**Hand-over after the visit**

The customer is a start-up that sells laboratory automation as a service. It wants a mobile lab manipulator robot: a self-driving platform with an arm that fetches, places and carries labware. Paying users are waiting, so the first units go straight into working labs. After that it expects ten a year. Build cost should stay near 150,000 euros each, with tooling spread over the first twenty.

**What the labs are like**
- Aisles between benches are 800 mm wide. The robot must close up to a bench there, with no room to turn or shuttle.
- Sills are 5 mm high, and the floor can differ by 8 mm from wheel to wheel. It bears 550 kg.
- Staff walk around it. It drives at 1.2 m/s, must notice people on all sides at ankle height, and its arm must feel a touch.
- After a stop, or with a flat battery, staff must be able to push it away and free a trapped arm.
- Feet and trolleys hit its lower edge with up to 500 N.
- Nothing loose along the arm may catch glassware.
- It must stay on the lab's wireless network.

**What it must do**
- Carry 14 kg at the tool flange, tool included. Flange: ISO 9409-1-50-7-M6.
- Set a plate down 500 mm in from the edge of a 900 mm high bench, and reach shelves at 1,800 mm.
- Hold microplates (ANSI/SLAS 1) in a repeatable position, and other labware up to 120 mm wide and 3 kg. Grip 100 N, and keep it if power fails.
- Carry three tools and change them unaided.
- Carry a Euro box, 400 x 300 x 120 mm, loaded with 200 N.
- Find labware by sight, also when the hand hides it.
- Work eight hours at 1,000 W on average, on 48 V to suit their charging stations.
- House their two 19-inch computers, each five units high, 400 mm deep, 24 V and 250 W.

The designer's answer:

**An aisle too narrow to turn in**

The two computers fix the platform's length. Back to back in one tier, with 254 mm between them for cables, they take 1,054 mm. With rounded ends the robot becomes 1,230 mm long. The body is 630 mm wide, and 720 mm over two corner bulges and their light strips. Its corners sweep a circle of 1,376 mm, so two driven wheels with castors could never turn it toward a bench in an 800 mm aisle. Four steered wheels could move it sideways, but they need eight motors. I choose four mecanum wheels, each with nine free rollers at 45°, and four motors.

My mass budget is 450 kg. Adding up the pieces gives nearer 497 kg, an estimate until we weigh one, so I calculate with 500. With tool load and box that is 534 kg, or 1.31 kN a wheel on average. A wheel of 125 mm radius meets a 5 mm sill with a lever of √(2·125·5 − 5²) = 35 mm, which takes 46 N m. The gearmotors give 55 N m, 150 at peak, and 690°/s, or 1.5 m/s. With the arm stretched out sideways, the front wheel beside it carries about 2 kN. Each roller runs on two ball bearings of 2.6 kN static rating, enough even when the whole wheel load sits at one end.

Four wheels on a rigid frame would not all touch a floor that is 8 mm out. Springs with 10 mm of travel under this load have about 130 N/mm, and swinging 14 kg out to the side would then move the hand by 5 mm or more. So the rear wheels sit on an axle that rocks ±2.4° on two pins, which gives 2·247·sin 2.4° = 20.7 mm between them. Until the axle meets its stop, the robot stands on three points. With the load held out square to the long side of that triangle, 14 kg at 0.82 m and 24 kg of arm at 0.32 m tip with 188 N m. The remaining 476 kg, taken at the platform's middle, 0.116 m inside that side, hold with 542 N m. Where the front wheel touches the floor 37 mm inside its middle, it is 201 against 469.

The battery, 75 kg, lies low between the wheels: 48 V × 200 Ah = 9.6 kWh against the 8 kWh of a shift. Controllers sit on the plate above it, then the computers, then a deck at 977 mm. Safety scanners stand in two opposite corners, with their axes just outboard of the wheels' faces, so that each looks along a whole side.

**An arm that feels**

Six axes would reach every pose, but a seventh lets the elbow move aside while the hand stays still, which matters between shelves and people. Upper arm and forearm are 420 and 400 mm, with 126 mm from wrist to flange. Every joint has a spoked torque sensor on its output.

At full stretch A2 carries 14 kg at 0.946 m, 130 N m, and about 24 kg of arm at 0.45 m, 106 N m: 236 in all. Its motor gives 2.4 N m; through 160:1, with 65 % usable, that is 250 N m, and 320 at peak. This exceeds the gear's nominal 178 N m, so full stretch under full load is for short moves only. A1 sees no weight about its own axis, but its main bearing takes the overturning moment: 2·236/0.118 = 4 kN against 15 kN static. A3 and A4 need up to 72 + 31 = 103 N m and have 130, again above their gears' nominal 87 N m. A5 needs about 18 and has 81. A6 needs 18 and has 26. A7, with the same drive, turns the tool about its own axis. A2's brake holds 3·160 = 480 N m.

All seven drives are one design in three sizes, built as cartridges on the bench: frameless motor, strain wave gear, crossed roller bearing, brake and encoders, with the board behind them except at A7. Their housings are turned from 7075. At A1 to A5 four 6 mm dowels carry the torque in each seat with radial screws; the output seats of A2 and A4 are clamped by six end screws instead. At 320 N m each dowel takes 320/(4·0.073) = 1.1 kN, or 39 MPa in shear.

The links are hollow A356 castings with 5 mm walls. Milling link 1 from solid would start from a 24 kg block and turn most of it into chips. Die casting needs steel dies that twenty robots cannot pay for, so the cost aim decides for sand casting, milled only at the seats. The harness runs inside. Its six cores form a ring 7.3 mm across, and the smallest tube has an 8 mm bore.

**A hand for microplates**

Fingers that wrap round a part would tilt a plate, so each finger is a rigid parallelogram with 100 mm links. The pads open to 200·sin 44.5° = 140 mm. One worm turns both cranks through bronze sectors, 30:1. The motor's 2 N m at about 40 % efficiency makes 24 N m, 12 a crank, or 120 N a finger. The worm's lead angle of 4.8° is below the angle of friction, about 6° for greased steel on bronze at rest, so the grip should lock without power. Lugs on each fingertip stand 128.6 mm apart round the 127.76 mm plate.

A motor-driven changer, also locked without power, parks tools in a rack with three bays. Three cameras and a pattern projector look down from a pan-tilt head on a mast, and a stereo camera on the gripper sees what the hand hides. The two antennas stand on the mast's top, above the benches, but only their top 116 mm rises above shelves at 1,800 mm.

**Ten a year**

Chassis plates are laser-cut S235, mostly 10 mm, and welded; covers are rolled sheet. Deck and tier are aluminium plate. Mast and rack are slotted profile. Arm covers, cable hood, corner covers, head housing and fingertips are printed in PA12, which needs no moulds and can change after the first users' comments. Apart from the links' patterns, tooling goes only where numbers or shape ask for it: the arm's rubber bands are pressed in a small mould, wheel discs, eighty a year, are investment cast, and the 360 roller treads are moulded polyurethane on turned cores.

We weld and coat the chassis, slide the rear axle in from the side, pick its shims and pin it. Then come battery, electrics, wheels, bumpers, end covers, tier, deck, rack and head. The arm is joined from the foot outward, threading the harness as it goes; gripper and side panels come last. For service, each end cover swings open after two screws, and the battery slides out sideways.

**Against the brief**

*Moving.*
- Aisle: met, 720 mm, leaving 40 mm a side, or 30 once the scanners move out for the side covers. Sideways approach: met by the wheels.
- Sill: met head-on, 46 N m on an average wheel against 55, and 70 under 2 kN against 150 at peak, with 16 mm of ground clearance. Crossing one sideways, on rollers of 23.5 mm radius, must still be worked out. Uneven floor: met, even where two opposite corners are both 8 mm high, which asks for 16. The axle allows 20.7 mm, and still 2·(247 − 37)·sin 2.4° = 17.6 when both wheels touch the floor 37 mm inside their middles (101.5·tan 20°, from the rollers' orbit and half their pitch). Half the angle would give 8.8 mm there, enough for one wheel only.
- Mass: 531 kg loaded by the estimate, against 550; too close to call until it is weighed with all that must still be added. Speed: met, 1.5 m/s against 1.2.

*People.*
- All-round sensing, above all with benches 30 mm away, and feeling a touch: to be tested.
- Pushing away and freeing the arm: provided by a release unit with its own standby battery, to be tested.
- 500 N knock: not shown yet. The bumper's rib sees about 96 MPa when hit at its far corner, against 235 for S235. But the skirt's 2 mm sheet hangs 57 mm below it; the bending there, and the twist in the rib's two 5 mm tongues, must be worked out, and dents in the sheet are to be tested.
- Loose cables: met at the arm's foot, where four cables loop to the deck under a hood screwed down over them; missed at the hand. Thin leads run outside from the flange to the changer and from there to the gripper's camera. Fixed covers must enclose them, and still let the changer part and the gripper park.

*Handling.*
- 14 kg: met at the standard flange, 236 N m on A2 against 320 at peak, at full stretch for short moves only. How long and how often gears and motors bear these must be worked out. Held level in the fingertips, 12 kg of load and the gripper would ask about 48 N m of A6, above its 40 N m peak, so heavy loads hang, and the arm controller must still be set to refuse tilting them past A6's 26 N m.
- Bench depth, with 40 mm of gap: met from the arm's side (553 mm), and from the front (578 mm) where there is room to stand end-on; missed from the other side (283 mm). So in an aisle it fully serves only the bench on the arm's side, and must drive in the other way round for the opposite one. Is there room outside each aisle to turn it? If not, the arm must reach 535 + 500 = 1,035 mm, with larger drives.
- Shelf: met for labware gripped from the side; with the hand level and its fingertips clear of the shelf, the wrist is at 1,880 mm and reaches 614 mm out. Missed for microplates, which the hand holds from above: the wrist would have to rise to about 2,190 mm, and it reaches 2,157. A second tool, for one of the rack's bays, must hold plates from the side.
- Microplates: 0.84 mm of play, repeatability to be tested. Labware: met, 140 mm, and 3 kg asks about 16 of A6's 26 N m.
- Grip: met, 120 N against 100. Holding it without power rests on the worm's friction and is to be tested; if it creeps open, the motor needs a brake.
- Three tools: the bays are there, but so far only the gripper is designed to fit them, and the farthest needs about 809 of the arm's 820 mm, to be tested.

*Carrying and power.*
- Box: met; its plate sags under 1 mm. Computers: met for room, five units and 400 mm each, and for supply, with 30 A taken of the 24 V converter's 40; whether the tier's two fans carry off their 500 W must be worked out.
- Shift: met with a new battery, 9.6 against 8 kWh, at 48 V; the reserve is gone once it has aged to 83 % of its capacity, so the pack must be replaced by then.
- Finding labware and wireless cover: to be tested. The stereo camera is parked with the gripper, so other tools work without it; each needs its own.

*Cost:* not costed, so the 150,000 euros are not shown; parts, work and a twentieth of the tooling must be added up before release. Sand casting, printing and laser-cut plate serve it.

Other weak spots: antennas of 585 mm would bring the height to 2,101 mm and have to come off for an ordinary door. Ours are 400 mm long, 1,516 + 400 = 1,916 mm, and their range is to be tested. Link 1 may keep a small shrinkage void in its knuckle, away from the seats; the foundry must feed or chill that spot, and the first castings be X-rayed. The rolled sheets' edges are broken by hand. The side bays have keepers and latches, but their covers are still to be drawn. Without them the turning wheels can catch feet and hands, so closed covers must be fitted, and held at the foot too, or a 500 N knock presses them into the wheels. The 4 mm between the wheels' faces and the scanners' axes leave no room for them, and with the axle at its stop a rear wheel's rim leans out by 5 mm. So the scanners must move out by 10 mm a side to keep their view, which makes the robot 740 mm wide. The bulges of the end covers, and how far these then swing open, have to be worked out with it.

The model that follows doesn't yet have the bay covers and moved scanners, the covers for the hand's leads, the other tools with their cameras, or a longer arm, should the aisles ask for one. We will not release it until these changes are made, the open sums are done and the open tests are passed.

design.py (build123d, millimetres) builds the pieces and their assembly, and ends with product, the parts list, where each made piece names the folder of its shop programs. Its other words: bodies: what moves as one, the first standing still; joins: how the copies of a body hold; joints: a tree, each at 0 in the pose drawn; stops: copies that meet at the end of a range; loops: pins that close a linkage; couples: gears, screws, belts and cables; rolls: how it runs on the floor; cables: drawn only; order: each copy with the way it comes from, and how far; show: about six seconds of the product at work; along: threaded on before the wire is fixed; carries: the load of its use; yearly: how many are made in a year; spec: the ratings, loads, sizes and flows of such a product; drives: what moves each axis; tools: tool points with their payload; tolerances: datums, sizes and fits that matter, by piece. Part 1 of 5:

FILE: design.py
"""Mobile laboratory manipulator: a mecanum platform with a computer tier, a seven-axis torque-sensing arm, a gripper and a camera mast."""

from bisect import bisect
from collections import defaultdict
from contextlib import contextmanager
from functools import cache, partial
from itertools import accumulate
from math import asin, atan, cos, degrees, hypot, isclose, pi, radians, sin, sqrt, tan
from types import SimpleNamespace as Sizes

from build123d import *


# ---------------------------------------------------------------- fasteners and fits
# The screws of wheels, drives, links, head and gripper are set with threadlocker; those inside the drives are of class 12.9
PITCH = {2.5: 0.45, 3: 0.5, 4: 0.7, 5: 0.8, 6: 1, 8: 1.25, 10: 1.5, 16: 1, 22: 1, 25.4: 0.794}  # the last three are fine threads
CLEAR = {2.5: 2.9, 3: 3.4, 4: 4.5, 5: 5.5, 6: 6.6, 8: 9, 10: 11}
CAP_HEAD = {2.5: 4.5, 3: 5.5, 4: 7, 5: 8.5, 6: 10, 8: 13, 10: 16}
CAP_KEY = {2.5: 2, 3: 2.5, 4: 3, 5: 4, 6: 5, 8: 6, 10: 8}
SMALL_KEY = {3: 2, 4: 2.5, 5: 3, 6: 4, 8: 5}
COUNTERBORE = {2.5: 5, 3: 6, 4: 8, 5: 10, 6: 11, 8: 15, 10: 18}
BUTTON_HEAD = {3: 5.7, 4: 7.6, 5: 9.5, 6: 10.5, 8: 14}
SUNK_HEAD = 2.24  # head diameter over thread diameter, ISO 10642
EASE = 0.4  # lead-in chamfer on turned pieces
EDGE_BREAK = 0.3  # chamfer on the cut edges of plates and sheets that a hand meets: milled on flat ones, brushed on rolled ones
SLIP = 0.04  # play of a register
REGISTER = 0.02  # play of the registers that centre a strain wave gear on its bearings
BOND = 0.06  # play of a bonded seat
TIGHT = 0.02  # interference of a press fit
FLAT = 0.8  # depth of a flat that carries torque
PIN_TIGHT = 0.025  # interference of a pin in a finger link, H7/s6
RING_TIGHT = 0.035  # interference of a push-on encoder ring
PEG = 0.08  # oversize of a bought peg's barbs, as they sit
SEAT_PLAY = 0.1  # of a drive in its link
UP, DOWN = (0, 0, 1), (0, 0, -1)
FLIP = Rot(180, 0, 0)


def corners(x, y):
    return [(i * x, j * y) for i in (-1, 1) for j in (-1, 1)]


# ---------------------------------------------------------------- arm
DECK_TOP = 977
ARM_AT = (415, 135)
FOOT_TURN = -5  # the connector box looks to the near side
SHOULDER, UPPER_ARM, FOREARM, WRIST = 360, 420, 400, 126
A1_SEAM, A3_SEAM, A5_SEAM, A7_SEAM = 160, 232, 198, 84  # from the foot's face or the pitch axis before
A6_SEAM = 44  # beside the wrist's centre
POSE = dict(A1=18, A2=6, A3=13, A4=-103.5, A5=45, A6=-62, A7=90)
ARM_AXES = dict(A1=(170, 85), A2=(120, 85), A3=(170, 100), A4=(120, 75), A5=(170, 130), A6=(120, 135), A7=(175, 135))  # range each way, degrees a second
SEAM = 1  # half the gap between two links
BAND_WIDTH = 32
LINK_WALL = 5
COVER_WALL = 2.5
COVER_LAND = 1  # a teardrop cover ends in an upright rim of this height instead of a feather edge
RIM_ANGLES = (-90, -45, 0, 45, 90)  # screws round a knuckle
ALL_ROUND = tuple(range(0, 360, 45))
# Four dowels between the screws of a seat carry the joint's torque. Their holes are reamed through link and drive together,
# once the screws are tight, and the dowels are set in retaining compound
DRIVE_DOWEL, DOWEL_HOLE = 6, 6.02
PITCH_DOWELS, ROLL_DOWELS = (-67.5, -22.5, 22.5, 67.5), (67.5, 157.5, 247.5, 337.5)
ROLL_CLOCK = 22.5  # a roll drive's screws straddle the casting's parting


def drive(**given):
    """The sizes of one drive cartridge. z runs along its axis from the seam; the motor lies below, the output above."""
    s = Sizes(**given)
    s.back = -SEAM - s.flange
    s.spline_z = -SEAM - 2
    s.rear = s.back - 3.5 - s.stack - 2 * s.coil
    s.stack_top = s.back - 1 - s.coil
    s.can_d, s.can_pcd = s.stator_d + 12, s.stator_d + 6
    s.shield_z = s.rear + 0.5 - s.ball_w
    s.brake_z = s.shield_z - s.brake_w
    s.reader_z = s.brake_z - READER_W - s.tube_ball_w
    s.standoff_z = s.brake_z - READER_FLOOR
    s.board_z = s.standoff_z - STANDOFF
    s.hub_d = s.shaft_d - 1
    s.tube_od = s.tube_d + TIGHT / 2
    s.main_top = s.main_z + MAIN_W
    s.main_od = s.main_d + 2 * MAIN_W
    s.carrier_top = s.cup_top + 2 + s.seal_w
    s.sensor_z = s.carrier_top + 1
    s.top = s.sensor_z + s.sensor_w
    s.step_z = s.top - s.rim_m - 0.5
    s.rim_pcd = (s.od + s.main_od) / 2
    s.fixed_z, s.output_z = s.back + s.flange / 2, s.main_z - s.radial_m / 2 - 2
    s.lead_r = s.gap_d / 2 + s.lead_bore / 2 - 0.5
    s.dowel_depth = s.dowel_l - (s.neck_d - s.od) / 2 + 1.5
    s.wave_top = s.spline_z + s.spline_w - 0.3
    s.gauge_r = (s.boss_d + s.link_pcd - s.link_m - 1) / 4
    return s


MAIN_W = 8  # section of the thin crossed roller bearings
READER_W, READER_FLOOR, STANDOFF = 4, 3.8, 8
RING_W, RING_GAP, TUBE_SEAL_W, SPIGOT = 1.5, 0.3, 3, 1.5  # encoder rings, the seal on the cable tube, depth of the output's registers
TUBE_NOSE, TUBE_TAPER = 1, (0.5, 1.4)  # the cable tube's end beyond its bearing; its lead-in for the seal, deep and long
BOARD_BORE, BOARD_T, BOARD_HOLE = 12, 1.6, 3.2
# Ports and the gap pad's ends are seen from the parts' side, y down; leads: pitch, hole and diameter of the motor's three
JOINT_BOARD = Sizes(name="Joint board", d=64, pcd=52, leads=(4.8, 1.45, 1.6), pad=(4, 18.3),
                    supply=(-24.9, -2), bus=(-11.5, -2.9), gauges=(12.6, 0), encoder=(0, -21.5), brake=(4.8, 28.7), winding=(-4.8, 28.7), motor=(0, 25))
SHOULDER_BOARD = Sizes(name="Shoulder board", d=90, pcd=76, leads=(6, 2.15, 2.1), pad=(5, 29),
                       supply=(-37, -3.5), bus=(-11.5, -2.9), gauges=(12.6, 0), encoder=(0, -21.5), brake=(4.8, 40.5), winding=(-4.8, 40.5), motor=(0, 35))
DRIVES = {  # by the strain wave gear's size; the sets are of the high-torque series, made to order, hollow, with a tapped boss and in these ratios
    32: drive(od=146, flange=14, neck_d=163, spline_d=110, spline_w=14, spline_pcd=100, gear_m=5, gear_screw=50, gear_n=8, pitch_d=81.28, cup_top=35,
              boss_d=52, boss_bore=26, boss_pcd=40, boss_m=8, boss_screw=30, main_d=110, main_z=13, seal_d=62, seal_w=5, sensor_w=10, rim_m=5, rim_screw=40,
              link_pcd=108, link_m=6, link_screw=16, radial_m=5, radial_screw=16, stator_d=85, stack=23, coil=5.5, gap_d=63, rotor_bore=51, shaft_d=25, ball="6805", ball_d=37,
              ball_w=7, lip_d=33, lip_w=4, tube_d=15, tube_ball="6702", tube_ball_d=21, tube_ball_w=4, tube_seal_d=21, dowel_l=16, lead_bore=6.5, board=SHOULDER_BOARD,
              brake_w=14, brake_screw=16, motor_nm=2.4, brake_nm=3, gear_nm=178, main_kn=15, grams=(445, 178, 230, 620, 170, 380)),
    25: drive(od=122, flange=14, neck_d=132, band_d=137, spline_d=85, spline_w=10, spline_pcd=75, gear_m=4, gear_screw=45, gear_n=8, pitch_d=63.5, cup_top=29,
              boss_d=40, boss_bore=20, boss_pcd=30, boss_m=6, boss_screw=25, main_d=90, main_z=13, seal_d=52, seal_w=5, sensor_w=9, rim_m=4, rim_screw=30,
              link_pcd=86, link_m=5, link_screw=16, radial_m=5, radial_screw=16, stator_d=70, stack=18, coil=5, gap_d=51, rotor_bore=40, shaft_d=25, ball="6805", ball_d=37,
              ball_w=7, lip_d=33, lip_w=4, tube_d=15, tube_ball="6702", tube_ball_d=21, tube_ball_w=4, tube_seal_d=21, dowel_l=12, lead_bore=5, board=JOINT_BOARD,
              brake_w=12, brake_screw=16, motor_nm=1.25, brake_nm=1.5, gear_nm=87, main_kn=12.4, grams=(210, 84, 105, 330, 95, 240)),
    17: drive(od=88, flange=11, neck_d=96, band_d=104, spline_d=60, spline_w=6.5, spline_pcd=54, gear_m=3, gear_screw=30, gear_n=8, pitch_d=43.18, cup_top=18,
              boss_d=28, boss_bore=13, boss_pcd=20.5, boss_m=4, boss_screw=20, main_d=60, main_z=9, seal_d=37, seal_w=4, sensor_w=7, rim_m=3, rim_screw=20,
              link_pcd=62, link_m=4, link_screw=12, radial_m=3, radial_screw=12, stator_d=50, stack=8, coil=4, gap_d=35, rotor_bore=26, shaft_d=17, ball="6803", ball_d=26,
              ball_w=5, lip_d=23, lip_w=3, tube_d=10, tube_ball="6700", tube_ball_d=15, tube_ball_w=3, tube_seal_d=14, dowel_l=0, lead_bore=5, board=JOINT_BOARD,
              brake_w=8, brake_screw=12, motor_nm=0.25, brake_nm=0.5, gear_nm=31, main_kn=8.7, grams=(70, 30, 40, 70, 22, 95)),
}
JOINT_DRIVE = dict(A1=(32, 160, 320), A2=(32, 160, 320), A3=(25, 160, 176), A4=(25, 160, 176), A5=(25, 100, 110), A6=(17, 160, 40), A7=(17, 160, 40))  # size, ratio, peak N m
SPOKES, SPOKE_W, TUBE_WALL, BOSS_SCREWS = 4, 10, 1, 8

# A link runs along its z from the pitch axis to the roll seam and swells toward +y.
# Rows: z, half width, inner side y, outer side y, y of the widest line, fullness inside and outside (ROUND is an ellipse).
ROUND = 0.5523
RUN_OUT = 36  # a loft runs on past the roll seam and is cut off there
LINKS = {
    1: Sizes(pitch=(32, "fixed"), roll=(32, "output"), face=0, cover=None, rows=[
        (0, 83, 1, 112, 6, 0.7, 0.8), (40, 79, 1, 112, 6, 0.7, 0.8), (72, 74, 1, 110, 7, 0.7, 0.78), (97, 72, -1, 106, 16, 0.56, 0.74), (115, 73, -30, 101, 20, 0.52, 0.7),
        (132, 77, -71, 95, 11, 0.55, 0.64), (150, 80, -81, 89, 4, ROUND, 0.59), (174, 81, -81, 83, 0, ROUND, ROUND), (SHOULDER - A1_SEAM, 81.5, -81.5, 81.5, 0, ROUND, ROUND)]),
    2: Sizes(pitch=(32, "output"), roll=(25, "fixed"), face=0, cover=Sizes(y=71, slope=8, screws=((-66, 0), (66, 0), (0, 112)), lead=84, sill=9.5), rows=[
        (0, 83, 1, 108, 6, 0.7, 0.8), (40, 78, 1, 107, 6, 0.7, 0.79), (72, 72, 1, 103, 7, 0.7, 0.76), (97, 68, -1, 98, 15, 0.56, 0.72), (118, 66, -24, 92, 18, 0.52, 0.68),
        (144, 65, -48, 84, 12, 0.55, 0.63), (174, 66, -63, 75, 4, ROUND, 0.58), (204, 68, -68, 69, 0, ROUND, ROUND), (A3_SEAM, 68, -68, 68, 0, ROUND, ROUND)]),
    3: Sizes(pitch=(25, "fixed"), roll=(25, "output"), face=0, cover=None, rows=[
        (0, 68, 1, 100, 6, 0.7, 0.8), (32, 65, 1, 100, 6, 0.7, 0.8), (60, 61, 1, 98, 7, 0.7, 0.77), (83, 60, -1, 94, 15, 0.56, 0.73), (102, 61, -25, 89, 18, 0.52, 0.69),
        (122, 64, -54, 82, 10, 0.55, 0.63), (142, 67, -66, 74, 3, ROUND, 0.58), (165, 68, -68, 69, 0, ROUND, ROUND), (UPPER_ARM - A3_SEAM, 68, -68, 68, 0, ROUND, ROUND)]),
    4: Sizes(pitch=(25, "output"), roll=(25, "fixed"), face=0, cover=Sizes(y=63, slope=7, screws=((-54.5, 0), (54.5, 0), (0, 104)), lead=74, sill=7.5), rows=[
        (0, 68, 1, 97, 6, 0.7, 0.8), (32, 66, 1, 96, 6, 0.7, 0.79), (60, 63, 1, 93, 7, 0.7, 0.76), (83, 62, -1, 89, 14, 0.56, 0.72), (104, 63, -26, 84, 16, 0.53, 0.68),
        (126, 65, -50, 78, 9, 0.55, 0.63), (148, 67, -63, 72, 3, ROUND, 0.58), (173, 68, -68, 68.5, 0, ROUND, ROUND), (A5_SEAM, 68, -68, 68, 0, ROUND, ROUND)]),
    5: Sizes(pitch=(17, "output"), roll=(25, "output"), face=A6_SEAM, cover=Sizes(y=83, slope=0, screws=((-14, 46), (14, 46), (0, 90)), lead=66, sill=None), rows=[
        (0, 53, 45, 94, 50, 0.7, 0.83), (28, 49, 45, 94, 50, 0.7, 0.78), (56, 38, 47, 93.5, 58, 0.62, 0.68), (80, 35, 47, 89, 63, 0.57, 0.64), (102, 41, 28, 83, 55, 0.53, 0.61),
        (121, 52, -12, 78, 35, 0.52, 0.59), (140, 63, -52, 74, 12, 0.55, 0.58), (158, 67.5, -67, 70, 2, ROUND, 0.56), (180, 68, -68, 68.5, 0, ROUND, ROUND),
        (FOREARM - A5_SEAM, 68, -68, 68, 0, ROUND, ROUND)]),
}
WRIST_ROWS = [(0, 64, -68, 41, -8, 0.58, 0.62), (24, 61, -63, 42, -6, 0.57, 0.62), (48, 55, -56, 42, -3, ROUND, 0.64), (69, 50.5, -50.5, 42, -1, ROUND, 0.66)]
WRIST_BOSS_D, WRIST_COVER_TILT, WRIST_COVER_AT, WRIST_COVER_PCD = 102, 35, 42, 77
WRIST_WINDOW_D, WRIST_BOARD_TURN, WRIST_STANDOFF = 36, 210, 6
LEAD_HOLE = 20  # the harness passes from under a cover into the link
FOOT_D, FOOT_PCD, FOOT_SEAT, FOOT_BORE, FOOT_POCKET = 214, 184, 16, 158, 22
FOOT_MOUTH_H, FOOT_MOUTH_R = 80, 5.5  # each bolt pocket is open outward: height and corner radius of its mouth
FOOT_PIN, FOOT_PIN_L = 6, 20
BOX_W, BOX_TOP_W, BOX_H, BOX_OUT = 116, 92, 154, 128  # connector box: across its foot and its top, high, its face from A1
HOOD, HOOD_H, HOOD_WALL, HOOD_FOOT = (-124, 57, -272, -BOX_OUT - 1), 86, 3, 4  # over the cables from the connector box to the deck; its sides from A1
HOOD_SCREWS = [(HOOD[0] - 7, -200), (HOOD[1] + 7, -200), (-30, HOOD[2] - 7)]
FLANGE_PILOT, FLANGE_BORE, FLANGE_PCD, FLANGE_PIN = 63, 31.5, 50, 6  # ISO 9409-1-50-7-M6
FLANGE_RELIEF = 1.5  # over the sensor's spokes
FLANGE_SKIRT, FLANGE_SEAM, FLANGE_SEAM_DEEP = -13, (-10.5, -9.5), 0.5  # its lower edge, and the groove beside this
OUTLET_ANGLE, OUTLET_Z, OUTLET_THREAD = 202.5, 16, (8, 1)  # the flange's socket, for the changer's lock
OUTLET_WAY, OUTLET_WAY_DEEP = 10, 1.6  # a channel for its lead, past the A7 drive

# ---------------------------------------------------------------- wheels
WHEEL_R, WHEEL_X, WHEEL_Y = 125, 343, 247
ROLLERS, ROLLER_R, ROLLER_HALF, ROLLER_CROWN = 9, 23.5, 59.8, 226
ROLLER_ORBIT = WHEEL_R - ROLLER_R
TREAD, CORE_CROWN, CORE_BORE, CORE_RELIEF = 4.5, 290, 14, (18, 1)  # the relief leaves a shoulder for the outer ring only
AXLE_D, ROLLER_BALL_D, ROLLER_BALL_W, ROLLER_WASHER = 8, 22, 11, (14, 1.2)  # bearing 30/8-2RS and support ring DIN 988
SPACER_D, SPACER_WALL, SPACER_PLAY = 12.5, 2, 0.4  # between a roller's two inner rings
LUG_IN, LUG_OUT, LUG_RELIEF, LUG_SPOT = 61.3, 70, 34, 16  # along a roller's axis; room for roller and head
LUG_ANGLE, LUG_TIP = 27, 33  # a lug's middle from its roller's; its tip from the wheel's middle plane
DISC_R, DISC_W, DISC_BACK = 121, 63, 52
HUB_D, HUB_BORE, HUB_W, HUB_PCD, HUB_SCREWS = 96, 56, 58, 76, 12
GEARMOTOR_D, GEARMOTOR_FLANGE, GEARMOTOR_PCD = 104, 140, 124

# ---------------------------------------------------------------- platform
HALF_W, SHEET = 315, 2
FRAME_Y = HALF_W - SHEET
PLATE = 10  # chassis plates
FLOOR_Z, FLOOR_T, MAIN_Z, TOP_Z, TIER_Z, DECK_Z = 35, 8, 294, 690, 700, 962
BAY_X, WALL_Y, CHASSIS_X, BULKHEAD_X = 195, 166, 480, 432
FRAME_X, PANEL_X = 485, 445
PANEL_SCREW_X, PANEL_MID_X = 404, 18
LOWER_SCREWS = [(x, z) for x in (-PANEL_SCREW_X, PANEL_SCREW_X) for z in (385, 665)] + [(PANEL_MID_X, 391), (PANEL_MID_X, 598)]
UPPER_SCREWS = [(x, z) for x in (-PANEL_SCREW_X, PANEL_MID_X, PANEL_SCREW_X) for z in (754, 932)]
PANEL_PLUG, PLUG_HOLE, BAND_PLUG_Z = (PANEL_MID_X, 677), 22, 667
VENT_AT, VENT_PITCH, VENT_HOLE, FAN, FAN_HOLES = (20, 839), 17, 10, 120, 52.5
COVER_Z, LEDGE_Z = 305, 595
BUMPER_Z, SLOT_Z, FORMER_T, FORMER_W = 90, (116, 144), 5, 22
SKIRT_Z, SKIRT_X, SKIRT_NOTCH = 33, 470, (220, 45)  # its lower edge, its ends; width and top of the notch before the charging contacts
LUG_AT, LUG_SIZE = (CHASSIS_X + 15, WALL_Y - PLATE / 2), 30  # hold the bumper below the scanner's slot
STRIP_Z, STRIP_T, STRIP_FEED, STRIP_FEED_Z = 333, 5, 60, 322
END_STRIP_FEED = (170, STRIP_FEED_Z)
HATCH_Z, HATCH_WINDOW_Z, HATCH_T, CLINCH_HOLE = (352, 535), (364, 523), 1, 5.4
HINGE_Z, HINGE_L, HINGE_D, HINGE_PIN, HINGE_OFF = (378, 620), 40, 10, 5.5, 5.5
HINGE_AT, DOOR_SWING = (PANEL_X + 1 - HINGE_OFF, -FRAME_Y - HINGE_OFF), 150
DOOR_SCREW_X, DOOR_SCREW_Z, DOOR_SCREW_L = 457, (383, 665), 12
JAMB_X, JAMB_T, JAMB_PLAY = 466, 8, 0.6  # the door's free edge swings past it
CORNER_R, END_X = 60, 545
# Outer faces of the end covers in plan, from the near seam round to the far one: a length, or an angle and a radius. None closes the run.
COVER_RUN = [32, (-48, 8), 22, (138, 64), 50, (10, 750), None, (80, CORNER_R), None]
BAND_RUN = [39, (85, CORNER_R), 156.2, (10, 1200), None, (85, CORNER_R), None]
SKIRT_RUN = [39, (90, CORNER_R), 384, (10, 750), None, (80, CORNER_R), None]
SCANNER_AT, SCANNER_D, SCANNER_TOP = (546, -314), 76, 250  # its axis lies outboard of the wheels' faces, so that it sees along the whole side
SCANNER_HOLES = [(x, y + 27) for x, y in corners(22, 22)]
BUTTONS = dict(stop=(574, -315), reset=(582, -254), key=(583, -203))
BRACKET_X, BRACKET_Z, KEEPER_X, LATCH_X = (232, 470), 262, (335, 470), 292
BATTERY_HALF, BATTERY_FEET, CHARGER_AT, CHARGER_SCREWS = 245, [(145, -260), (145, 260), (-145, 260)], (445, 0), [(10, -66), (10, 66)]
# The rear wheels sit on an axle that rocks about the long axis, so that all four carry on an uneven floor
AXLE_PLAY, AXLE_LIFT, AXLE_TOP, AXLE_ROCK = 5, 6.9, 200, 2.4  # beside the walls, over the floor plate, its top, degrees each way
AXLE_X, AXLE_LOW = (BAY_X + PLATE + AXLE_PLAY, CHASSIS_X - PLATE - AXLE_PLAY), FLOOR_Z + FLOOR_T + AXLE_LIFT
AXLE_PIN, AXLE_BUSH, AXLE_SHANK, AXLE_FLANGE, AXLE_FLANGE_T, AXLE_PCD = 20, 23, 30, 56, 6, 44
# Each pin's shoulder runs on the flange of its bush. The shim under the pin is picked, 0.5 to 5.5 thick, to suit the two weldments and their coats
AXLE_SHIM, AXLE_FLOAT = 3, 0.1
TOP_SCREWS = [(x * (BULKHEAD_X + PLATE / 2), y) for x in (-1, 1) for y in (-265, -90, 90, 265)]
TIER_T, TIER_SCREW_X = 15, (-380, -120, 150, 380)
POST_D, POST_AT = 36, (499, 269)
CORNER_SCREWS, CORNER_ANGLE, CORNER_END = (-88, 0, 88), 66, 262
RACK_W, RACK_H, RACK_X, RACK_Z = 482.6, 221.5, 527, 704  # 19 inch front, five units, IEC 60297
RACK_SCREWS, HANDLE_Y, HANDLE_SPAN, HANDLE_OUT, HANDLE_D, HANDLE_WALL = corners(232.5, 73) + [(0, -100), (0, 100)], 203, 186, 42, 13, 1.5
COMPUTER_DEPTH, COMPUTER_FEET = 400, [(x, y) for x in (170, 400) for y in (-233, 233)]
BEAM_X, BEAM_SCREWS = 507, (-210, 0, 210)
BEAM_VENT, BEAM_VENTS = 4, [(side * y, z) for side in (-1, 1) for y in range(12, 120, 8) for z in (-9, -16, -23)]
# Bought electrics on the main plate: name, rating, size, places, grams
ELECTRICS = [
    ("Arm controller", "robot controller 48 V 20 A with Ethernet, CAN FD and safety inputs", (440, 480, 190), [(160, 0)], 23000),
    ("Wheel servo drive", "servo drive 48 V 20 A, 50 A peak, with EtherCAT, safe torque off, brake output and an input that feeds the brakes from outside", (130, 55, 130), [(-160, y) for y in (-255, -185, 185, 255)], 1100),
    ("Safety controller", "two-channel safety controller 24 V with feedback inputs and Ethernet", (120, 80, 90), [(-160, -90)], 600),
    ("Safety relay", "safety relay 24 V, two force-guided contacts of 8 A in series for each of two circuits", (80, 45, 70), [(-10, -272)], 250),
    ("Ethernet switch", "industrial Ethernet switch 24 V, 8 ports", (120, 80, 45), [(-160, 90)], 500),
    ("WLAN client", "industrial WLAN client 24 V with two antenna sockets", (100, 45, 70), [(15, 272)], 400),
    ("Converter 24 V", "DC converter 48 V to 24 V 40 A, fused", (150, 95, 80), [(-335, -235)], 1800),
    ("Fuse distributor", "24 V distributor 40 A with 16 branch fuses of 1 to 15 A and a minus bar", (130, 70, 50), [(-158, 0)], 400),
    ("Converter 12 V", "DC converter 48 V to 12 V 3 A, fused", (150, 95, 40), [(-335, 235)], 800),
    ("Contactor", "DC safety contactor 48 V 200 A with a mirror contact, 24 V coil", (70, 50, 70), [(-372, -130), (-372, -65)], 450),
    ("Precharge unit", "precharge relay 24 V with a resistor of 22 ohm 50 W", (50, 50, 40), [(-282, -97)], 150),
    ("Fuse block", "fuse block with main fuse 160 A, three branch fuses and a minus bar", (120, 55, 45), [(-335, 62)], 350),
    ("Drive fuse block", "fuse block with six branch fuses of 25 A and a minus bar", (110, 55, 45), [(-345, 0)], 300),
    ("Brake release unit", "brake release unit 48 V 2 A with its own standby battery of 1 Ah, inputs for a button and a selector, and CAN", (150, 55, 90), [(200, 272)], 1600),
    ("Brake chopper", "braking chopper 56 V with 200 W resistor", (150, 60, 40), [(-335, 135)], 700),
]
MAIN_PORTS = dict(power=[(133, -266)], battery_data=[(172, -266)], front_wheels=[(413, -40), (413, 40)], charging=[(413, -85)], rear_wheels=[(-256, 0)], scanners=[(473, -220), (-473, 220)])

# ---------------------------------------------------------------- on the deck
TABLE_X, TABLE_Y, RAIL, RAIL_WALL, TABLE_T = (-510, 210), 283, 30, 2, 5
TABLE_TOP = DECK_TOP + RAIL + TABLE_T
RAIL_HOLE, RAIL_HOLE_Z, RAIL_HOLE_PITCH = 4, 23, 170  # in the rails' outer walls
CRATE, CRATE_AT = (400, 300, 120), (-52, -110)
PROFILE = 40
RACK_AT = TABLE_X[0] - PROFILE / 2
RACK_POSTS, RACK_END, RACK_BAR_Z, RACK_TOP = (-283, 172), 200, 1331, 1473
HOLDER_L, HOLDER_T, HOLDER_SLOT, HOLDER_MOUTH, HOLDER_FLOOR, HOLDER_SLOTS, HOLDER_OFF = 360, 30, 90, 100, 14, 3, 5
TONGUE_Z, TONGUE_END, HOLDER_ROOM = (8, 13), 25, 96  # in each bay, for the gripper's groove: across, its height over the axis, and the width behind it
REST_X, REST_Z, REST_PIN, REST_PIN_L = 27, -4, 4, 40  # two pins in each bay lie under the gripper's cheek and keep it level
MAST_AT, MAST_TOP, MAST_PLATE = (-465, 246), 1508, 8
RODS = [(20, 400, 8, (-80, 56)), (12, 400, 6, (-80, 80))]  # diameter, length, thread, place on the mast's plate
HEAD_AT, PAN = (-404, 160), 36
NECK_D, NECK_H, HEAD_W, HEAD_D, TILT_Z, TILT_D = 58, 35, 95, 84, 97, 62
HEAD_COVER, HEAD_COVER_Z, HEAD_COVER_T, LENS_KNOBS = 88, (36, 121), 2, (200, 130, 0)
BAR_Z, BAR_L, BAR_W, BAR_T, CAMERA_PITCH, BRIDGE_H = 174, 196, 64, 10, 55, 60
DECK_PORTS = [(295, -100), (-395, 215)]  # cables pass down to the tier

# ---------------------------------------------------------------- gripper
CHANGER_D, CHANGER_W, TOOL_PLATE_D, TOOL_PLATE_W = 88, 16, 82, 12
GROOVE_D, GROOVE_Z = 73, (33, 38.4)  # round the gripper's body, for the rack's tongue: the parked tool stands out toward the arm, which so reaches every bay
PALM_D, PALM_W, PALM_H, PALM_SHOULDER, PALM_FLOOR, PALM_CHEEK = 82, 92, 91, 42, 45, 13
GEAR_ROOM, GEAR_ROOM_R, WORM_ROOM = (86, 12), 5.5, 22  # closed, and filled with grease
MOTOR_D, MOTOR_TOP, MOTOR_PILOT, MOTOR_SCREWS = 53, 38, 10, corners(9, 20)
WORM_MODULE, WORM_RATIO, WORM_D, WORM_THREAD, WORM_NECK, WORM_SHAFT, BACKLASH, FLANK = 1.5, 30, 18, 24, 14, 5, 0.1, 20
LEAD_ANGLE = degrees(asin(WORM_MODULE / WORM_D))  # under the angle of friction: it locks itself
WORM_LEAD = pi * WORM_MODULE / cos(radians(LEAD_ANGLE))
SECTOR_R = WORM_RATIO * WORM_LEAD / (2 * pi)
SECTOR_T, SECTOR_HUB, SECTOR_TEETH, SECTOR_TURN = 10, 17, 7, 202
SECTOR_PHASE = 90 / WORM_RATIO  # a quarter of a pitch off its pin: turned over, the same wheel meshes on the worm's other side
# Each finger is a rigid parallelogram of straight links, without the elbow and the sprung joint by which an adaptive finger wraps round a part
CRANK_AT, ROCKER_AT, FINGER_LINK, LINK_W, LINK_T = (round(SECTOR_R + WORM_D / 2, 1), 68), (13, 97), 100, 12, 8
CRANK_SHAFT, CRANK_SHAFT_L, CRANK_BOSS, DRIVE_PIN, CRANK_PIN, PIVOT, PIVOT_L = 10, 44, 18, 4, 3, 6, 45
LINK_IN = PALM_CHEEK + 1.15  # inner face of the links, beside the bushes' flanges
GRIP, GRIP_MAX = 10, 44.5  # lean of the links as drawn, and at 140 opening
THRUST_D, THRUST_W, THRUST_PLAY, WORM_CAP_T, WORM_BUSH = 15, 4, 0.03, 12, (7, 5)
WORM_CAP_SCREWS, WORM_CAP_PINS, CAP_PIN, CAP_PIN_L = corners(24, 9.5), [(-35, -9.5), (35, 9.5)], 3, 16
PALM_SCREWS, PALM_SEAT = corners(12, 29), 39
FINGER_FACE, FINGER_BACK, FINGER_END, FINGER_R = -25.5, -12.5, 59, 5.5  # from the crank's tip
TIP_SCREW_Y, TIP_WALL, TIP_W, PAD_T = 49, 5, 124, 1
TIP_END, TIP_DISC, PAD_W, PAD_H = 74, 26, 116, 30  # lip, pad and discs end in one plane
# Two lugs on each fingertip centre a microplate of ANSI/SLAS 1 (127.76 x 85.48 x 14.35) and pass those of the other finger
NEST_L, NEST_LUG, NEST_OUT, NEST_LEAD, NEST_Y = 128.6, (6, 5.5), 4, 2, (60.5, 66.5)


# ================================================================ sketches and hole shapes
def eased(points, c):
    """The outline with its outside corners chamfered by c."""
    turn = sum(a[0] * b[1] - b[0] * a[1] for a, b in zip(points, points[1:] + points[:1]))
    out = []
    for a, p, b in zip(points[-1:] + points, points, points[1:] + points[:1]):
        u, v = Vector(*a) - Vector(*p), Vector(*b) - Vector(*p)
        sharp = c and p[0] > 0 and min(u.length, v.length) > 2.1 * c and u.normalized().dot(v.normalized()) > -0.5 and u.cross(v).Z * turn < 0
        out += [(p[0] + w.X * c, p[1] + w.Y * c) for w in (u.normalized(), v.normalized())] if sharp else [p]
    return out


def profile(*points, c=EASE):
    """Half a section (radius, z) to revolve about Z, with lead-in chamfers."""
    return Face(Wire.make_polygon([(r, 0, z) for r, z in eased(list(points), c)]))


def ring(bore, outside, z0, z1, c=EASE):
    return profile((bore / 2, z0), (outside / 2, z0), (outside / 2, z1), (bore / 2, z1), c=c)


def outline(points, r=0):
    """A flat face on XY with its corners rounded by r."""
    face = Face(Wire.make_polygon(points))
    face = face if face.normal_at().Z > 0 else Face(Wire.make_polygon(points[::-1]))
    return face.fillet_2d(r, face.vertices()) if r else face


def panel(x0, x1, y0, y1, r=0):
    return outline([(x0, y0), (x1, y0), (x1, y1), (x0, y1)], r)


def block(x0, x1, y0, y1, z0, z1, r=0):
    return Solid.extrude(Pos(0, 0, z0) * panel(x0, x1, y0, y1, r), (0, 0, z1 - z0))


def spun(*points):
    return Solid.revolve(profile(*points, c=0), 360, Axis.Z)


def rod(d, z0, z1):
    return Solid.make_cylinder(d / 2, z1 - z0, Plane.XY.offset(z0))


def plain(d, depth, over=1):
    """A hole that runs down from the origin."""
    return rod(d, -depth, over)


def broken(d, depth, over=1):
    """A plain hole whose mouth has its edge broken."""
    return spun((0, over), (d / 2 + EDGE_BREAK + over, over), (d / 2, -EDGE_BREAK), (d / 2, -depth), (0, -depth))


def tapped(d, depth, over=1):
    """A blind thread, with the tap drill's further run and point."""
    core, floor = (d - PITCH[d]) / 2, -depth - 2 * PITCH[d]
    return spun((0, over), (d / 2, over), (d / 2, -depth), (core, -depth), (core, floor), (0, floor - core * tan(radians(20))))


def reamed(d, depth, over=1):
    """A blind hole that ends in the drill's point."""
    return spun((0, over), (d / 2, over), (d / 2, -depth), (0, -depth - 0.3 * d))


def counterbored(d, depth, over):
    """The origin is the seat of the head."""
    return spun((0, over), (COUNTERBORE[d] / 2, over), (COUNTERBORE[d] / 2, 0), (CLEAR[d] / 2, 0), (CLEAR[d] / 2, -depth), (0, -depth))


def countersunk(d, depth, over=1):
    """The origin is the top of the head."""
    head = SUNK_HEAD * d / 2
    return spun((0, over), (head + over, over), (CLEAR[d] / 2, CLEAR[d] / 2 - head), (CLEAR[d] / 2, -depth), (0, -depth))


def cut(tool, *places):
    """Takes the tool's shape out of the part being built, at each place."""
    with Locations(*(places or [Pos()])):
        add(tool, mode=Mode.SUBTRACT)


def cut_edges(sheet, thickness=SHEET):
    """The edges in which the two sides of a rolled sheet meet its outline and its windows."""
    def across(edge):
        return isclose(edge.length, thickness, abs_tol=1e-3)

    return [edge for face in sheet.faces() if any(map(across, face.edges())) for edge in face.edges() if not across(edge)]


def circle_of(pcd, n, z=0, start=0):
    return [Rot(0, 0, start + 360 * k / n) * Pos(pcd / 2, 0, z) for k in range(n)]


def radially(r, z, angles):
    """Places on a cylinder whose z points outward."""
    return [Rot(0, 0, a) * Pos(r, 0, z) * Rot(0, 90, 0) for a in angles]


def spots(points, z=0):
    return [Pos(x, y, z) for x, y in points]


def under(places):
    return [at * FLIP for at in places]


def moved(frame, places):
    return [frame * at for at in places]


def point(at, x=0, y=0, z=0):
    return [round(v, 3) for v in (at * Pos(x, y, z)).position]


def heading(at, way=UP):
    return [round(v, 6) for v in (at * Pos(*way)).position - at.position]


def threads(places, d, depth, male=False):
    return [{"male": male, "d": d, "pitch": PITCH[d], "from": point(at), "to": point(at, z=-depth)} for at in places]


# ================================================================ standard parts
def hex_socket(key, top, depth):
    return Solid.extrude(Pos(0, 0, top) * outline([(key / sqrt(3) * cos(radians(a)), key / sqrt(3) * sin(radians(a))) for a in range(0, 360, 60)]), (0, 0, -depth))


def make_cap_screw(d, length):
    with BuildPart() as screw:
        revolve(profile((0, -length), (d / 2, -length), (d / 2, 0), (CAP_HEAD[d] / 2, 0), (CAP_HEAD[d] / 2, d), (0, d), c=0), Axis.Z)
        cut(hex_socket(CAP_KEY[d], d, 0.55 * d))
    return screw.part


def make_countersunk_screw(d, length):
    head = SUNK_HEAD * d / 2
    with BuildPart() as screw:
        revolve(profile((0, -length), (d / 2, -length), (d / 2, d / 2 - head), (head, 0), (0, 0), c=0), Axis.Z)
        cut(hex_socket(SMALL_KEY[d], 0, 0.4 * d))
    return screw.part


def make_button_screw(d, length):
    head, high = BUTTON_HEAD[d] / 2, 0.55 * d
    with BuildPart() as screw:
        revolve(profile((0, -length), (d / 2, -length), (d / 2, 0), (head, 0), (head, 0.2 * high), (0.8 * head, 0.65 * high), (0.42 * head, high), (0, high), c=0), Axis.Z)
        cut(hex_socket(SMALL_KEY[d], high, 0.35 * d))
    return screw.part


def make_tapping_screw(d, length):
    with BuildPart() as screw:
        revolve(profile((0, -length), (d / 2, 0.8 * d - length), (d / 2, 0), (0.95 * d, 0), (0.95 * d, 0.5 * d), (0.55 * d, 0.83 * d), (0, 0.83 * d), c=0), Axis.Z)
        cut(block(-0.5 * d, 0.5 * d, -0.3, 0.3, 0.4 * d, d), *circle_of(0, 4)[:2])
    return screw.part


def make_ring(bore, outside, width, c=0.3):
    """A bearing ring, a seal, an encoder ring or a spacer, standing on z = 0."""
    with BuildPart() as part:
        revolve(ring(bore, outside, 0, width, c), Axis.Z)
    return part.part


def make_flanged_bush(bore, outside, flange, length, play=0.04):
    """A wrapped bush whose flange is as thick as its wall and stands on z = 0."""
    wall, r = (outside - bore) / 2, (bore + play) / 2
    with BuildPart() as bush:
        revolve(profile((r, wall), (flange / 2, wall), (flange / 2, 0), (outside / 2, 0), (outside / 2, wall - length), (r, wall - length), c=0), Axis.Z)
    return bush.part


def make_pull_dowel(length):
    """It hangs from z = 0; a screw in its thread draws it out."""
    r = DRIVE_DOWEL / 2
    with BuildPart() as pin:
        revolve(profile((0, -length), (r, -length), (r, 0), (2, 0), (2, 1 - length / 2), (0, -length / 2), c=0.4), Axis.Z)
    return pin.part


def barbed(d, length):
    """A peg with three barbs for a bore of that diameter; it stands on z = 0 and goes in upward."""
    tip, root, step = (d + PEG) / 2, d / 2 - 0.3, length / 4
    return spun((0, 0), (d / 2, 0), (d / 2, step - 0.5), *[p for k in (1, 2, 3) for p in ((root, k * step - 0.5), (root, k * step), (tip, k * step), (tip, k * step + 0.5))], (root, length), (0, length))


def make_clinch_nut():
    with BuildPart() as nut:
        revolve(profile((2, -0.9), (CLINCH_HOLE / 2, -0.9), (CLINCH_HOLE / 2, 0), (3.95, 0), (3.95, 2), (2, 2), c=0), Axis.Z)
    return nut.part


def make_standoff(high):
    with BuildPart() as post:
        add(hex_socket(5.5, high, high))
        add(rod(3, -high, 0))
        cut(plain(3, high - 2), Pos(0, 0, high))
    return post.part


# ================================================================ drive cartridge: one design in three sizes
def gear_holes(s, z):
    return circle_of(s.spline_pcd, s.gear_n, z, 22.5)


def rim_holes(s, z):
    return circle_of(s.rim_pcd, 6, z, 22.5)


def boss_holes(s, z):
    return circle_of(s.boss_pcd, BOSS_SCREWS, z, 22.5)


def link_holes(s, z):
    return circle_of(s.link_pcd, 6, z, 30)


def brake_holes(s, z):
    return under(circle_of(s.can_pcd, 3, z, 60))


def board_holes(s, z):
    return under(circle_of(s.board.pcd, 3, z))


def gear_seat(s):
    """Height of the heads that clamp seal carrier, bearing, support ring and circular spline to the housing."""
    return s.carrier_top - s.gear_m - 0.4


def make_drive_housing(size):
    s = DRIVES[size]
    outer, stator, rim, race = (s.od - SEAT_PLAY) / 2, (s.stator_d + BOND) / 2, (s.spline_d + REGISTER) / 2, (s.ball_d + REGISTER) / 2
    with BuildPart() as housing:
        revolve(profile((outer, -SEAM), (rim, -SEAM), (rim, s.spline_z), (s.lip_d / 2, s.spline_z), (s.lip_d / 2, s.back + s.ball_w), (race, s.back + s.ball_w),
                        (race, s.back), (stator - 1.2, s.back), (stator - 1.2, s.stack_top), (stator, s.stack_top), (stator, s.rear), (s.can_d / 2, s.rear),
                        (s.can_d / 2, s.back), (outer, s.back)), Axis.Z)
        depth = s.spline_z - gear_seat(s) + s.gear_screw + 1.6 * PITCH[s.gear_m]
        blind = s.spline_pcd < s.can_d  # else it comes out beside the motor
        cut(tapped(s.gear_m, depth) if blind else plain(s.gear_m, s.flange - 2), *gear_holes(s, s.spline_z))
        cut(tapped(s.radial_m, s.radial_screw - 3), *radially(outer, s.fixed_z, ALL_ROUND))
        if s.dowel_l:
            cut(reamed(DOWEL_HOLE, s.dowel_depth), *radially(outer, s.fixed_z, [a + 22.5 for a in ALL_ROUND]))
        cut(tapped(3, 7.5), *brake_holes(s, s.rear))
    return housing.part


def make_rotor_shaft(size):
    s = DRIVES[size]
    bore, hub, seat, shoulder = s.tube_d / 2 + 0.75, (s.hub_d - SLIP) / 2, (s.shaft_d + TIGHT / 2) / 2, s.shaft_d / 2 + 1.3
    rotor, magnets = (s.rotor_bore - BOND) / 2, s.stack_top + 2
    front, end = s.wave_top, s.brake_z - RING_GAP - RING_W
    with BuildPart() as shaft:
        revolve(profile((bore, front), (hub, front), (hub, s.spline_z + 0.3), (seat, s.spline_z + 0.3), (seat, s.back), (shoulder, s.back), (shoulder, magnets + 1.5),
                        (rotor + 1.2, magnets + 1.5), (rotor + 1.2, magnets), (rotor, magnets), (rotor, magnets - s.stack - 4), (shoulder, magnets - s.stack - 4),
                        (shoulder, s.rear + 2), (seat, s.rear + 2), (seat, s.shield_z - 1), (hub, s.shield_z - 1), (hub, end), (bore, end), c=0.3), Axis.Z)
        for z0, z1 in ((s.spline_z + 0.3, front), (end, s.shield_z - 1)):  # flats for wave generator and brake
            cut(block(s.hub_d / 2 - FLAT, s.hub_d, -s.hub_d, s.hub_d, z0, z1))
    return shaft.part


def bore_flat(d, z0, z1):
    """What makes a D of a round bore."""
    half = sqrt(d * FLAT) + 0.1
    return block(d / 2 - FLAT + SLIP, d / 2 + 0.5, -half, half, z0, z1)


def make_end_shield(size):
    s = DRIVES[size]
    spigot, floor = s.stator_d / 2, s.rear + 2 - s.ball_w - 0.1
    with BuildPart() as shield:
        revolve(profile((s.ball_d / 2, s.rear + 2), (spigot, s.rear + 2), (spigot, s.rear), (s.can_d / 2, s.rear), (s.can_d / 2, s.shield_z), (s.lip_d / 2, s.shield_z),
                        (s.lip_d / 2, floor), (s.ball_d / 2, floor)), Axis.Z)
        cut(plain(CLEAR[3], s.rear - s.shield_z), *brake_holes(s, s.shield_z))
        cut(plain(s.lead_bore, 12), Pos(0, s.lead_r, s.rear + 2))  # motor leads
    return shield.part


def make_inner_support_ring(size):
    s = DRIVES[size]
    bore, seat, foot, skirt = s.pitch_d / 2 + 1, (s.main_d - REGISTER) / 2, s.spline_z + s.spline_w, (s.spline_d + REGISTER) / 2
    with BuildPart() as support:
        revolve(profile((bore, foot), (skirt, foot), (skirt, foot - 2), (s.main_d / 2 + 2.5, foot - 2), (s.main_d / 2 + 2.5, s.main_z), (seat, s.main_z),
                        (seat, s.main_top - 2.2), (bore, s.main_top - 2.2)), Axis.Z)
        cut(plain(CLEAR[s.gear_m], s.main_top - 2.2 - foot), *gear_holes(s, s.main_top - 2.2))
    return support.part


def make_seal_carrier(size):
    s = DRIVES[size]
    bore, pilot, outer = s.pitch_d / 2 + 0.8, (s.main_d - SLIP) / 2, s.main_d / 2 + 2.5
    with BuildPart() as carrier:
        revolve(profile((bore, s.main_top - 2), (pilot, s.main_top - 2), (pilot, s.main_top), (outer, s.main_top), (outer, s.carrier_top), (s.seal_d / 2 - 2, s.carrier_top),
                        (s.seal_d / 2 - 2, s.carrier_top - 1), (s.seal_d / 2, s.carrier_top - 1), (s.seal_d / 2, s.cup_top + 1), (bore, s.cup_top + 1)), Axis.Z)
        cut(counterbored(s.gear_m, gear_seat(s) - s.main_top + 3, 6), *gear_holes(s, gear_seat(s)))
    return carrier.part


def make_outer_support_ring(size):
    s = DRIVES[size]
    bore, outer, top = s.main_d / 2 + 5.5, (s.od - SEAT_PLAY) / 2, s.main_top - SPIGOT - 0.2
    with BuildPart() as support:
        revolve(profile((bore - 2, SEAM), (outer, SEAM), (outer, top), (s.main_od / 2, top), (s.main_od / 2, s.main_z), (bore, s.main_z), (bore, s.main_z - 1), (bore - 2, s.main_z - 1)), Axis.Z)
        cut(tapped(s.rim_m, top - s.step_z + s.rim_screw + 1.6 * PITCH[s.rim_m]), *rim_holes(s, top))
        cut(plain(s.radial_m, outer - bore + 3), *radially(outer, s.output_z, ALL_ROUND))
        if s.dowel_l:
            cut(reamed(DOWEL_HOLE, s.dowel_depth), *radially(outer, s.output_z, ROLL_DOWELS))
    return support.part


def make_clamp_ring(size):
    """Its skirt fits over the main bearing and its bore takes the sensor's spigot, which centres the flexspline."""
    s = DRIVES[size]
    bore, skirt, outer, low = s.main_d / 2 + 5.5, (s.main_od + REGISTER) / 2, s.od / 2 - 0.3, s.main_top - SPIGOT
    with BuildPart() as clamp:
        revolve(profile((bore, s.main_top), (skirt, s.main_top), (skirt, low), (outer, low), (outer, s.sensor_z), (bore, s.sensor_z), c=0.3), Axis.Z)
        cut(plain(CLEAR[s.rim_m], s.sensor_z), *rim_holes(s, s.sensor_z))
    return clamp.part


def make_gear_coupling(size):
    s = DRIVES[size]
    bore, pilot = s.tube_d / 2 + 0.5, (s.boss_bore - REGISTER) / 2
    with BuildPart() as coupling:
        revolve(profile((bore, s.cup_top - 2), (pilot, s.cup_top - 2), (pilot, s.cup_top), (s.boss_d / 2, s.cup_top), (s.boss_d / 2, s.sensor_z + 1.5), (bore, s.sensor_z + 1.5), c=0.3), Axis.Z)
        cut(plain(CLEAR[s.boss_m], s.sensor_z + 1.5 - s.cup_top), *boss_holes(s, s.sensor_z + 1.5))
    return coupling.part


def spoke_width(size):
    return round(SPOKE_W * DRIVES[size].od / DRIVES[25].od)


@cache
def sensor_windows(size):
    """The openings that leave the gauged spokes."""
    s = DRIVES[size]
    with BuildSketch() as windows:
        Circle(s.link_pcd / 2 - s.link_m / 2 - 2.5)
        Circle(s.boss_d / 2 + 2, mode=Mode.SUBTRACT)
        with PolarLocations(0, SPOKES // 2, 45, 180):
            Rectangle(s.od, spoke_width(size), mode=Mode.SUBTRACT)
        fillet(windows.vertices(), 3.5)
    return windows.sketch


def make_torque_sensor(size):
    s = DRIVES[size]
    bore, recess, outer, step = (s.tube_od + REGISTER) / 2, (s.boss_d + REGISTER) / 2, s.od / 2 - 0.3, s.rim_pcd / 2 - CAP_HEAD[s.rim_m] / 2 - 0.75
    lip, spigot, low = s.tube_d / 2 - TUBE_WALL, s.main_d / 2 + 5.5 - REGISTER / 2, s.sensor_z - SPIGOT
    with BuildPart() as sensor:
        revolve(profile((bore, s.sensor_z + 1.5), (recess, s.sensor_z + 1.5), (recess, s.sensor_z), (spigot - 2, s.sensor_z), (spigot - 2, low), (spigot, low), (spigot, s.sensor_z),
                        (outer, s.sensor_z), (outer, s.step_z), (step, s.step_z), (step, s.top), (lip, s.top), (lip, s.top - 1), (bore, s.top - 1), c=0.3), Axis.Z)
        extrude(Pos(0, 0, s.sensor_z) * sensor_windows(size), s.sensor_w, dir=UP, mode=Mode.SUBTRACT)
        cut(plain(CLEAR[s.boss_m], s.sensor_w), *boss_holes(s, s.top))
        cut(plain(CLEAR[s.rim_m], s.sensor_w), *rim_holes(s, s.step_z))
        cut(plain(s.link_m, s.sensor_w), *link_holes(s, s.top))
    return sensor.part


def gauge_places(s):
    """On top of each spoke, at its middle, where all round them turns with them."""
    return circle_of(2 * s.gauge_r, SPOKES, s.top, 45)


def make_strain_gauge():
    with BuildPart() as gauge:
        extrude(panel(-3.5, 3.5, -2.5, 2.5), 0.2)
    return gauge.part


def make_cable_tube(size):
    """Bonded in the sensor's hub; its other end, with the output encoder's ring, runs in the reader's bearing. It is hardened for the seal's lip, which its taper opens."""
    s, (deep, long) = DRIVES[size], TUBE_TAPER
    bore, outer, end = s.tube_d / 2 - TUBE_WALL, s.tube_od / 2, s.reader_z - TUBE_NOSE
    with BuildPart() as tube:
        revolve(profile((bore, end), (outer - deep, end), (outer, end + long), (outer, s.top - 1), (bore, s.top - 1), c=0), Axis.Z)
    return tube.part


def make_board(b):
    pitch, hole, _ = b.leads
    with BuildPart() as board:
        revolve(ring(BOARD_BORE, b.d, 0, BOARD_T, 0), Axis.Z)
        cut(plain(BOARD_HOLE, BOARD_T), *circle_of(b.pcd, 3, BOARD_T))
        cut(plain(hole, BOARD_T), *spots([(k * pitch, -b.motor[1]) for k in (-1, 0, 1)], BOARD_T))
    return board.part


def make_gap_pad(size):
    """Leads the bridge's heat from the board's back into the reader, and by the brake into the housing. Drawn as it sits."""
    s = DRIVES[size]
    with BuildPart() as pad:
        revolve(ring(s.tube_ball_d + 2, s.board.d - 6, s.board_z, s.reader_z, 0), Axis.Z)
        add(block(-s.board.d, s.board.d, *s.board.pad, s.board_z, s.reader_z), mode=Mode.INTERSECT)
    return pad.part


def make_circular_spline(size):
    s = DRIVES[size]
    with BuildPart() as spline:
        revolve(ring(s.pitch_d + 0.2, s.spline_d, s.spline_z, s.spline_z + s.spline_w), Axis.Z)
        cut(plain(CLEAR[s.gear_m], s.spline_w), *gear_holes(s, s.spline_z + s.spline_w))
    return spline.part

def boss_depth(s):
    return s.cup_top - s.top + s.boss_screw


def make_flexspline(size):
    s = DRIVES[size]
    outer, boss = s.pitch_d / 2 - 0.2, s.cup_top - boss_depth(s)
    with BuildPart() as cup:
        revolve(profile((outer, s.spline_z + 0.3), (outer, s.cup_top - 2), (outer - 1.5, s.cup_top - 0.5), (s.boss_d / 2, s.cup_top - 0.5), (s.boss_d / 2, s.cup_top), (s.boss_bore / 2, s.cup_top),
                        (s.boss_bore / 2, boss), (s.boss_d / 2, boss), (s.boss_d / 2, s.cup_top - 1.3), (outer - 1.9, s.cup_top - 1.3), (outer - 0.8, s.cup_top - 2.4), (outer - 0.8, s.spline_z + 0.3), c=0), Axis.Z)
        cut(plain(s.boss_m, boss_depth(s)), *boss_holes(s, s.cup_top))
    return cup.part


def make_wave_generator(size):
    s = DRIVES[size]
    outer, z0, z1 = s.pitch_d / 2 - 1.2, s.spline_z + 0.3, s.wave_top
    bore, seat, collar, top = s.hub_d / 2, s.tube_seal_d / 2, s.hub_d / 2 + 2.5, z1 + TUBE_SEAL_W + 0.5  # the collar holds the seal on the cable tube
    with BuildPart() as plug:
        revolve(profile((bore, z0), (outer, z0), (outer, z1), (collar, z1), (collar, top), (seat, top), (seat, z1 + 0.3), (bore, z1 + 0.3), c=0.3), Axis.Z)
        revolve(ring(1.64 * outer, 1.86 * outer, z1 - 1.5, z1, 0), Axis.Z, mode=Mode.SUBTRACT)  # gap of its flexible ball bearing
        add(bore_flat(s.hub_d, z0, z1))
    return plug.part


def make_stator(size):
    s = DRIVES[size]
    gap, outer, low = s.gap_d / 2, s.stator_d / 2, s.stack_top - s.stack
    with BuildPart() as stator:
        revolve(profile((gap, low), (gap + 1.3, low), (gap + 1.3, low - s.coil), (outer - 2, low - s.coil), (outer - 2, low), (outer, low), (outer, s.stack_top), (outer - 2, s.stack_top),
                        (outer - 2, s.stack_top + s.coil), (gap + 1.3, s.stack_top + s.coil), (gap + 1.3, s.stack_top), (gap, s.stack_top)), Axis.Z)
    return stator.part


def brake_seat(s):
    return s.rear + 6.5 - s.brake_screw


def make_brake_body(size):
    s = DRIVES[size]
    bore, room = s.shaft_d / 2 + 4, s.gap_d / 2 - 1
    with BuildPart() as brake:
        revolve(profile((bore, s.shield_z), (s.can_d / 2, s.shield_z), (s.can_d / 2, s.brake_z), (bore, s.brake_z), (bore, s.shield_z - 4.3), (room, s.shield_z - 4.3),
                        (room, s.shield_z - 1.7), (bore, s.shield_z - 1.7), c=0), Axis.Z)
        cut(counterbored(3, 8, 12), *[at * Pos(0.01, 0) for at in brake_holes(s, brake_seat(s))])
        cut(plain(3, 6), *board_holes(s, s.brake_z))
        cut(plain(s.lead_bore, s.brake_w), Pos(0, s.lead_r, s.shield_z))
        if size == 17:
            cut(block(-s.can_d, 6.5 - s.can_d / 2, -30, 30, s.brake_z, s.brake_z + 3.5))  # way for the tool's cable in the wrist
    return brake.part


def make_brake_disc(size):
    s = DRIVES[size]
    hub, rim = s.shaft_d / 2 + 3, s.gap_d / 2 - 1.4
    with BuildPart() as disc:
        revolve(profile((s.hub_d / 2, s.shield_z - 1), (hub, s.shield_z - 1), (hub, s.shield_z - 2), (rim, s.shield_z - 2), (rim, s.shield_z - 4), (hub, s.shield_z - 4),
                        (hub, s.brake_z - 0.3), (s.hub_d / 2, s.brake_z - 0.3), c=0), Axis.Z)
        add(bore_flat(s.hub_d, s.brake_z - 0.3, s.shield_z - 1))
    return disc.part


def make_encoder_reader(size):
    s = DRIVES[size]
    motor, output, seat = s.hub_d / 2 + 6.5, s.tube_d / 2 + 5.5, (s.tube_ball_d + 0.03) / 2  # the bearing is bonded in its seat
    outer, step, floor, way = s.board.d / 2 - 1.5, s.brake_z - RING_W - RING_GAP - 0.5, s.brake_z - READER_W, s.board.leads[0] + 2.2
    with BuildPart() as reader:
        revolve(profile((motor, s.brake_z), (outer, s.brake_z), (outer, s.reader_z), (seat, s.reader_z), (seat, floor), (output, floor), (output, step), (motor, step), c=0), Axis.Z)
        cut(spun((0, 5), (3.3, 5), (3.3, 0), (1.7, 0), (1.7, -5), (0, -5)), *board_holes(s, s.standoff_z))
        cut(block(-way, way, min(s.lead_r, s.board.motor[1]) - s.lead_bore / 2, outer, s.reader_z, s.brake_z))  # way for the motor leads
        if size == 17:
            cut(block(-s.can_d, -motor - 3, -30, 30, s.reader_z, s.brake_z))  # way for the tool's cable in the wrist
    return reader.part


# ================================================================ arm links
def section(z, half, y0, y1, mid, inner, outer):
    """A rounded outline across a link, of four curves that meet square at its widest and highest points."""
    edges = []
    for x, y, full, back in ((half, y1, outer, False), (-half, y1, outer, True), (-half, y0, inner, False), (half, y0, inner, True)):
        poles = [(x, mid, z), (x, mid + full * (y - mid), z), (full * x, y, z), (0, y, z)]
        edges.append(Edge.make_bezier(*(poles[::-1] if back else poles)))
    return Wire(edges)


def even(rows, count=36):
    """Rows at even steps, on curves that pass through the given ones and never overshoot them."""
    steps = [hypot(b[0] - a[0], max(abs(v - u) for u, v in zip(a[1:4], b[1:4]))) for a, b in zip(rows, rows[1:])]
    rates = [[(v - u) / h for u, v in zip(a, b)] for a, b, h in zip(rows, rows[1:], steps)]
    slopes = [rates[0], *([2 * p * q / (p + q) if p * q > 0 else 0 for p, q in zip(a, b)] for a, b in zip(rates, rates[1:])), rates[-1]]
    run, out = [0, *accumulate(steps)], []
    for i in range(count):
        s = i * run[-1] / (count - 1)
        k = min(bisect(run, s) - 1, len(steps) - 1)
        t, h = (s - run[k]) / steps[k], steps[k]
        out.append([(1 + 2 * t) * (1 - t) ** 2 * a + t * (1 - t) ** 2 * h * p + t * t * (3 - 2 * t) * b + t * t * (t - 1) * h * q for a, b, p, q in zip(rows[k], rows[k + 1], slopes[k], slopes[k + 1])])
    return out


def inset(rows, wall):
    """The rows of the room that lies a wall inside the given ones."""
    out = []
    for k, (z, half, y0, y1, mid, inner, outer) in enumerate(rows):
        a, b = rows[max(k - 1, 0)], rows[min(k + 1, len(rows) - 1)]
        w = [wall * hypot(1, (b[i] - a[i]) / (b[0] - a[0])) for i in (1, 2, 3)]
        out.append((z, half - w[0], y0 + w[1], y1 - w[2], max(mid, y0 + w[1] + 5), inner, outer))
    return out


def knuckle(row, flat):
    """Rows that close a link round its pitch axis; flat keeps the side toward the next link level."""
    _, half, y0, y1, mid, inner, outer = row
    out = []
    for a in (84, 76, 66, 54, 40, 22):
        s, c = sin(radians(a)), cos(radians(a))
        high = (1 - s ** 3) ** (1 / 3) if flat else c
        out.append((-half * s, half * c, y0 if flat else mid + (y0 - mid) * c, mid + (y1 - mid) * high, mid, inner, 0.6 + (outer - 0.6) * c))
    return out


def lofted(rows, flat=True):
    rows = even(knuckle(rows[0], flat) + list(rows))
    rows[4:-1] = [[(p + 2 * q + r) / 4 for p, q, r in zip(*three)] for three in zip(rows[3:], rows[4:], rows[5:])]  # faired
    return Solid.make_loft([section(*row) for row in rows])


@cache
def link_skin(n, wall=0):
    """The outer body of a link, or the room a wall inside it."""
    if n == 6:
        return lofted(inset(WRIST_ROWS, wall) if wall else WRIST_ROWS, False)
    *_, (end, *last) = LINKS[n].rows
    rows = LINKS[n].rows + [(end + RUN_OUT, *last)]
    return lofted(inset(rows, wall) if wall else rows).split(Plane.XY.offset(end), Keep.BOTTOM)


def pitch_seat(n):
    """Where the pitch drive sits in a link: z points into the link, x away from its roll end."""
    return Plane((0, A6_SEAM, 0), (0, 0, -1), (0, -1, 0)).location if n == 6 else Plane((0, LINKS[n].face, 0), (0, 0, -1), (0, 1, 0)).location


def roll_seat(n):
    """Where the roll drive sits: z points into the link."""
    return Pos(0, 0, A7_SEAM if n == 6 else LINKS[n].rows[-1][0]) * FLIP
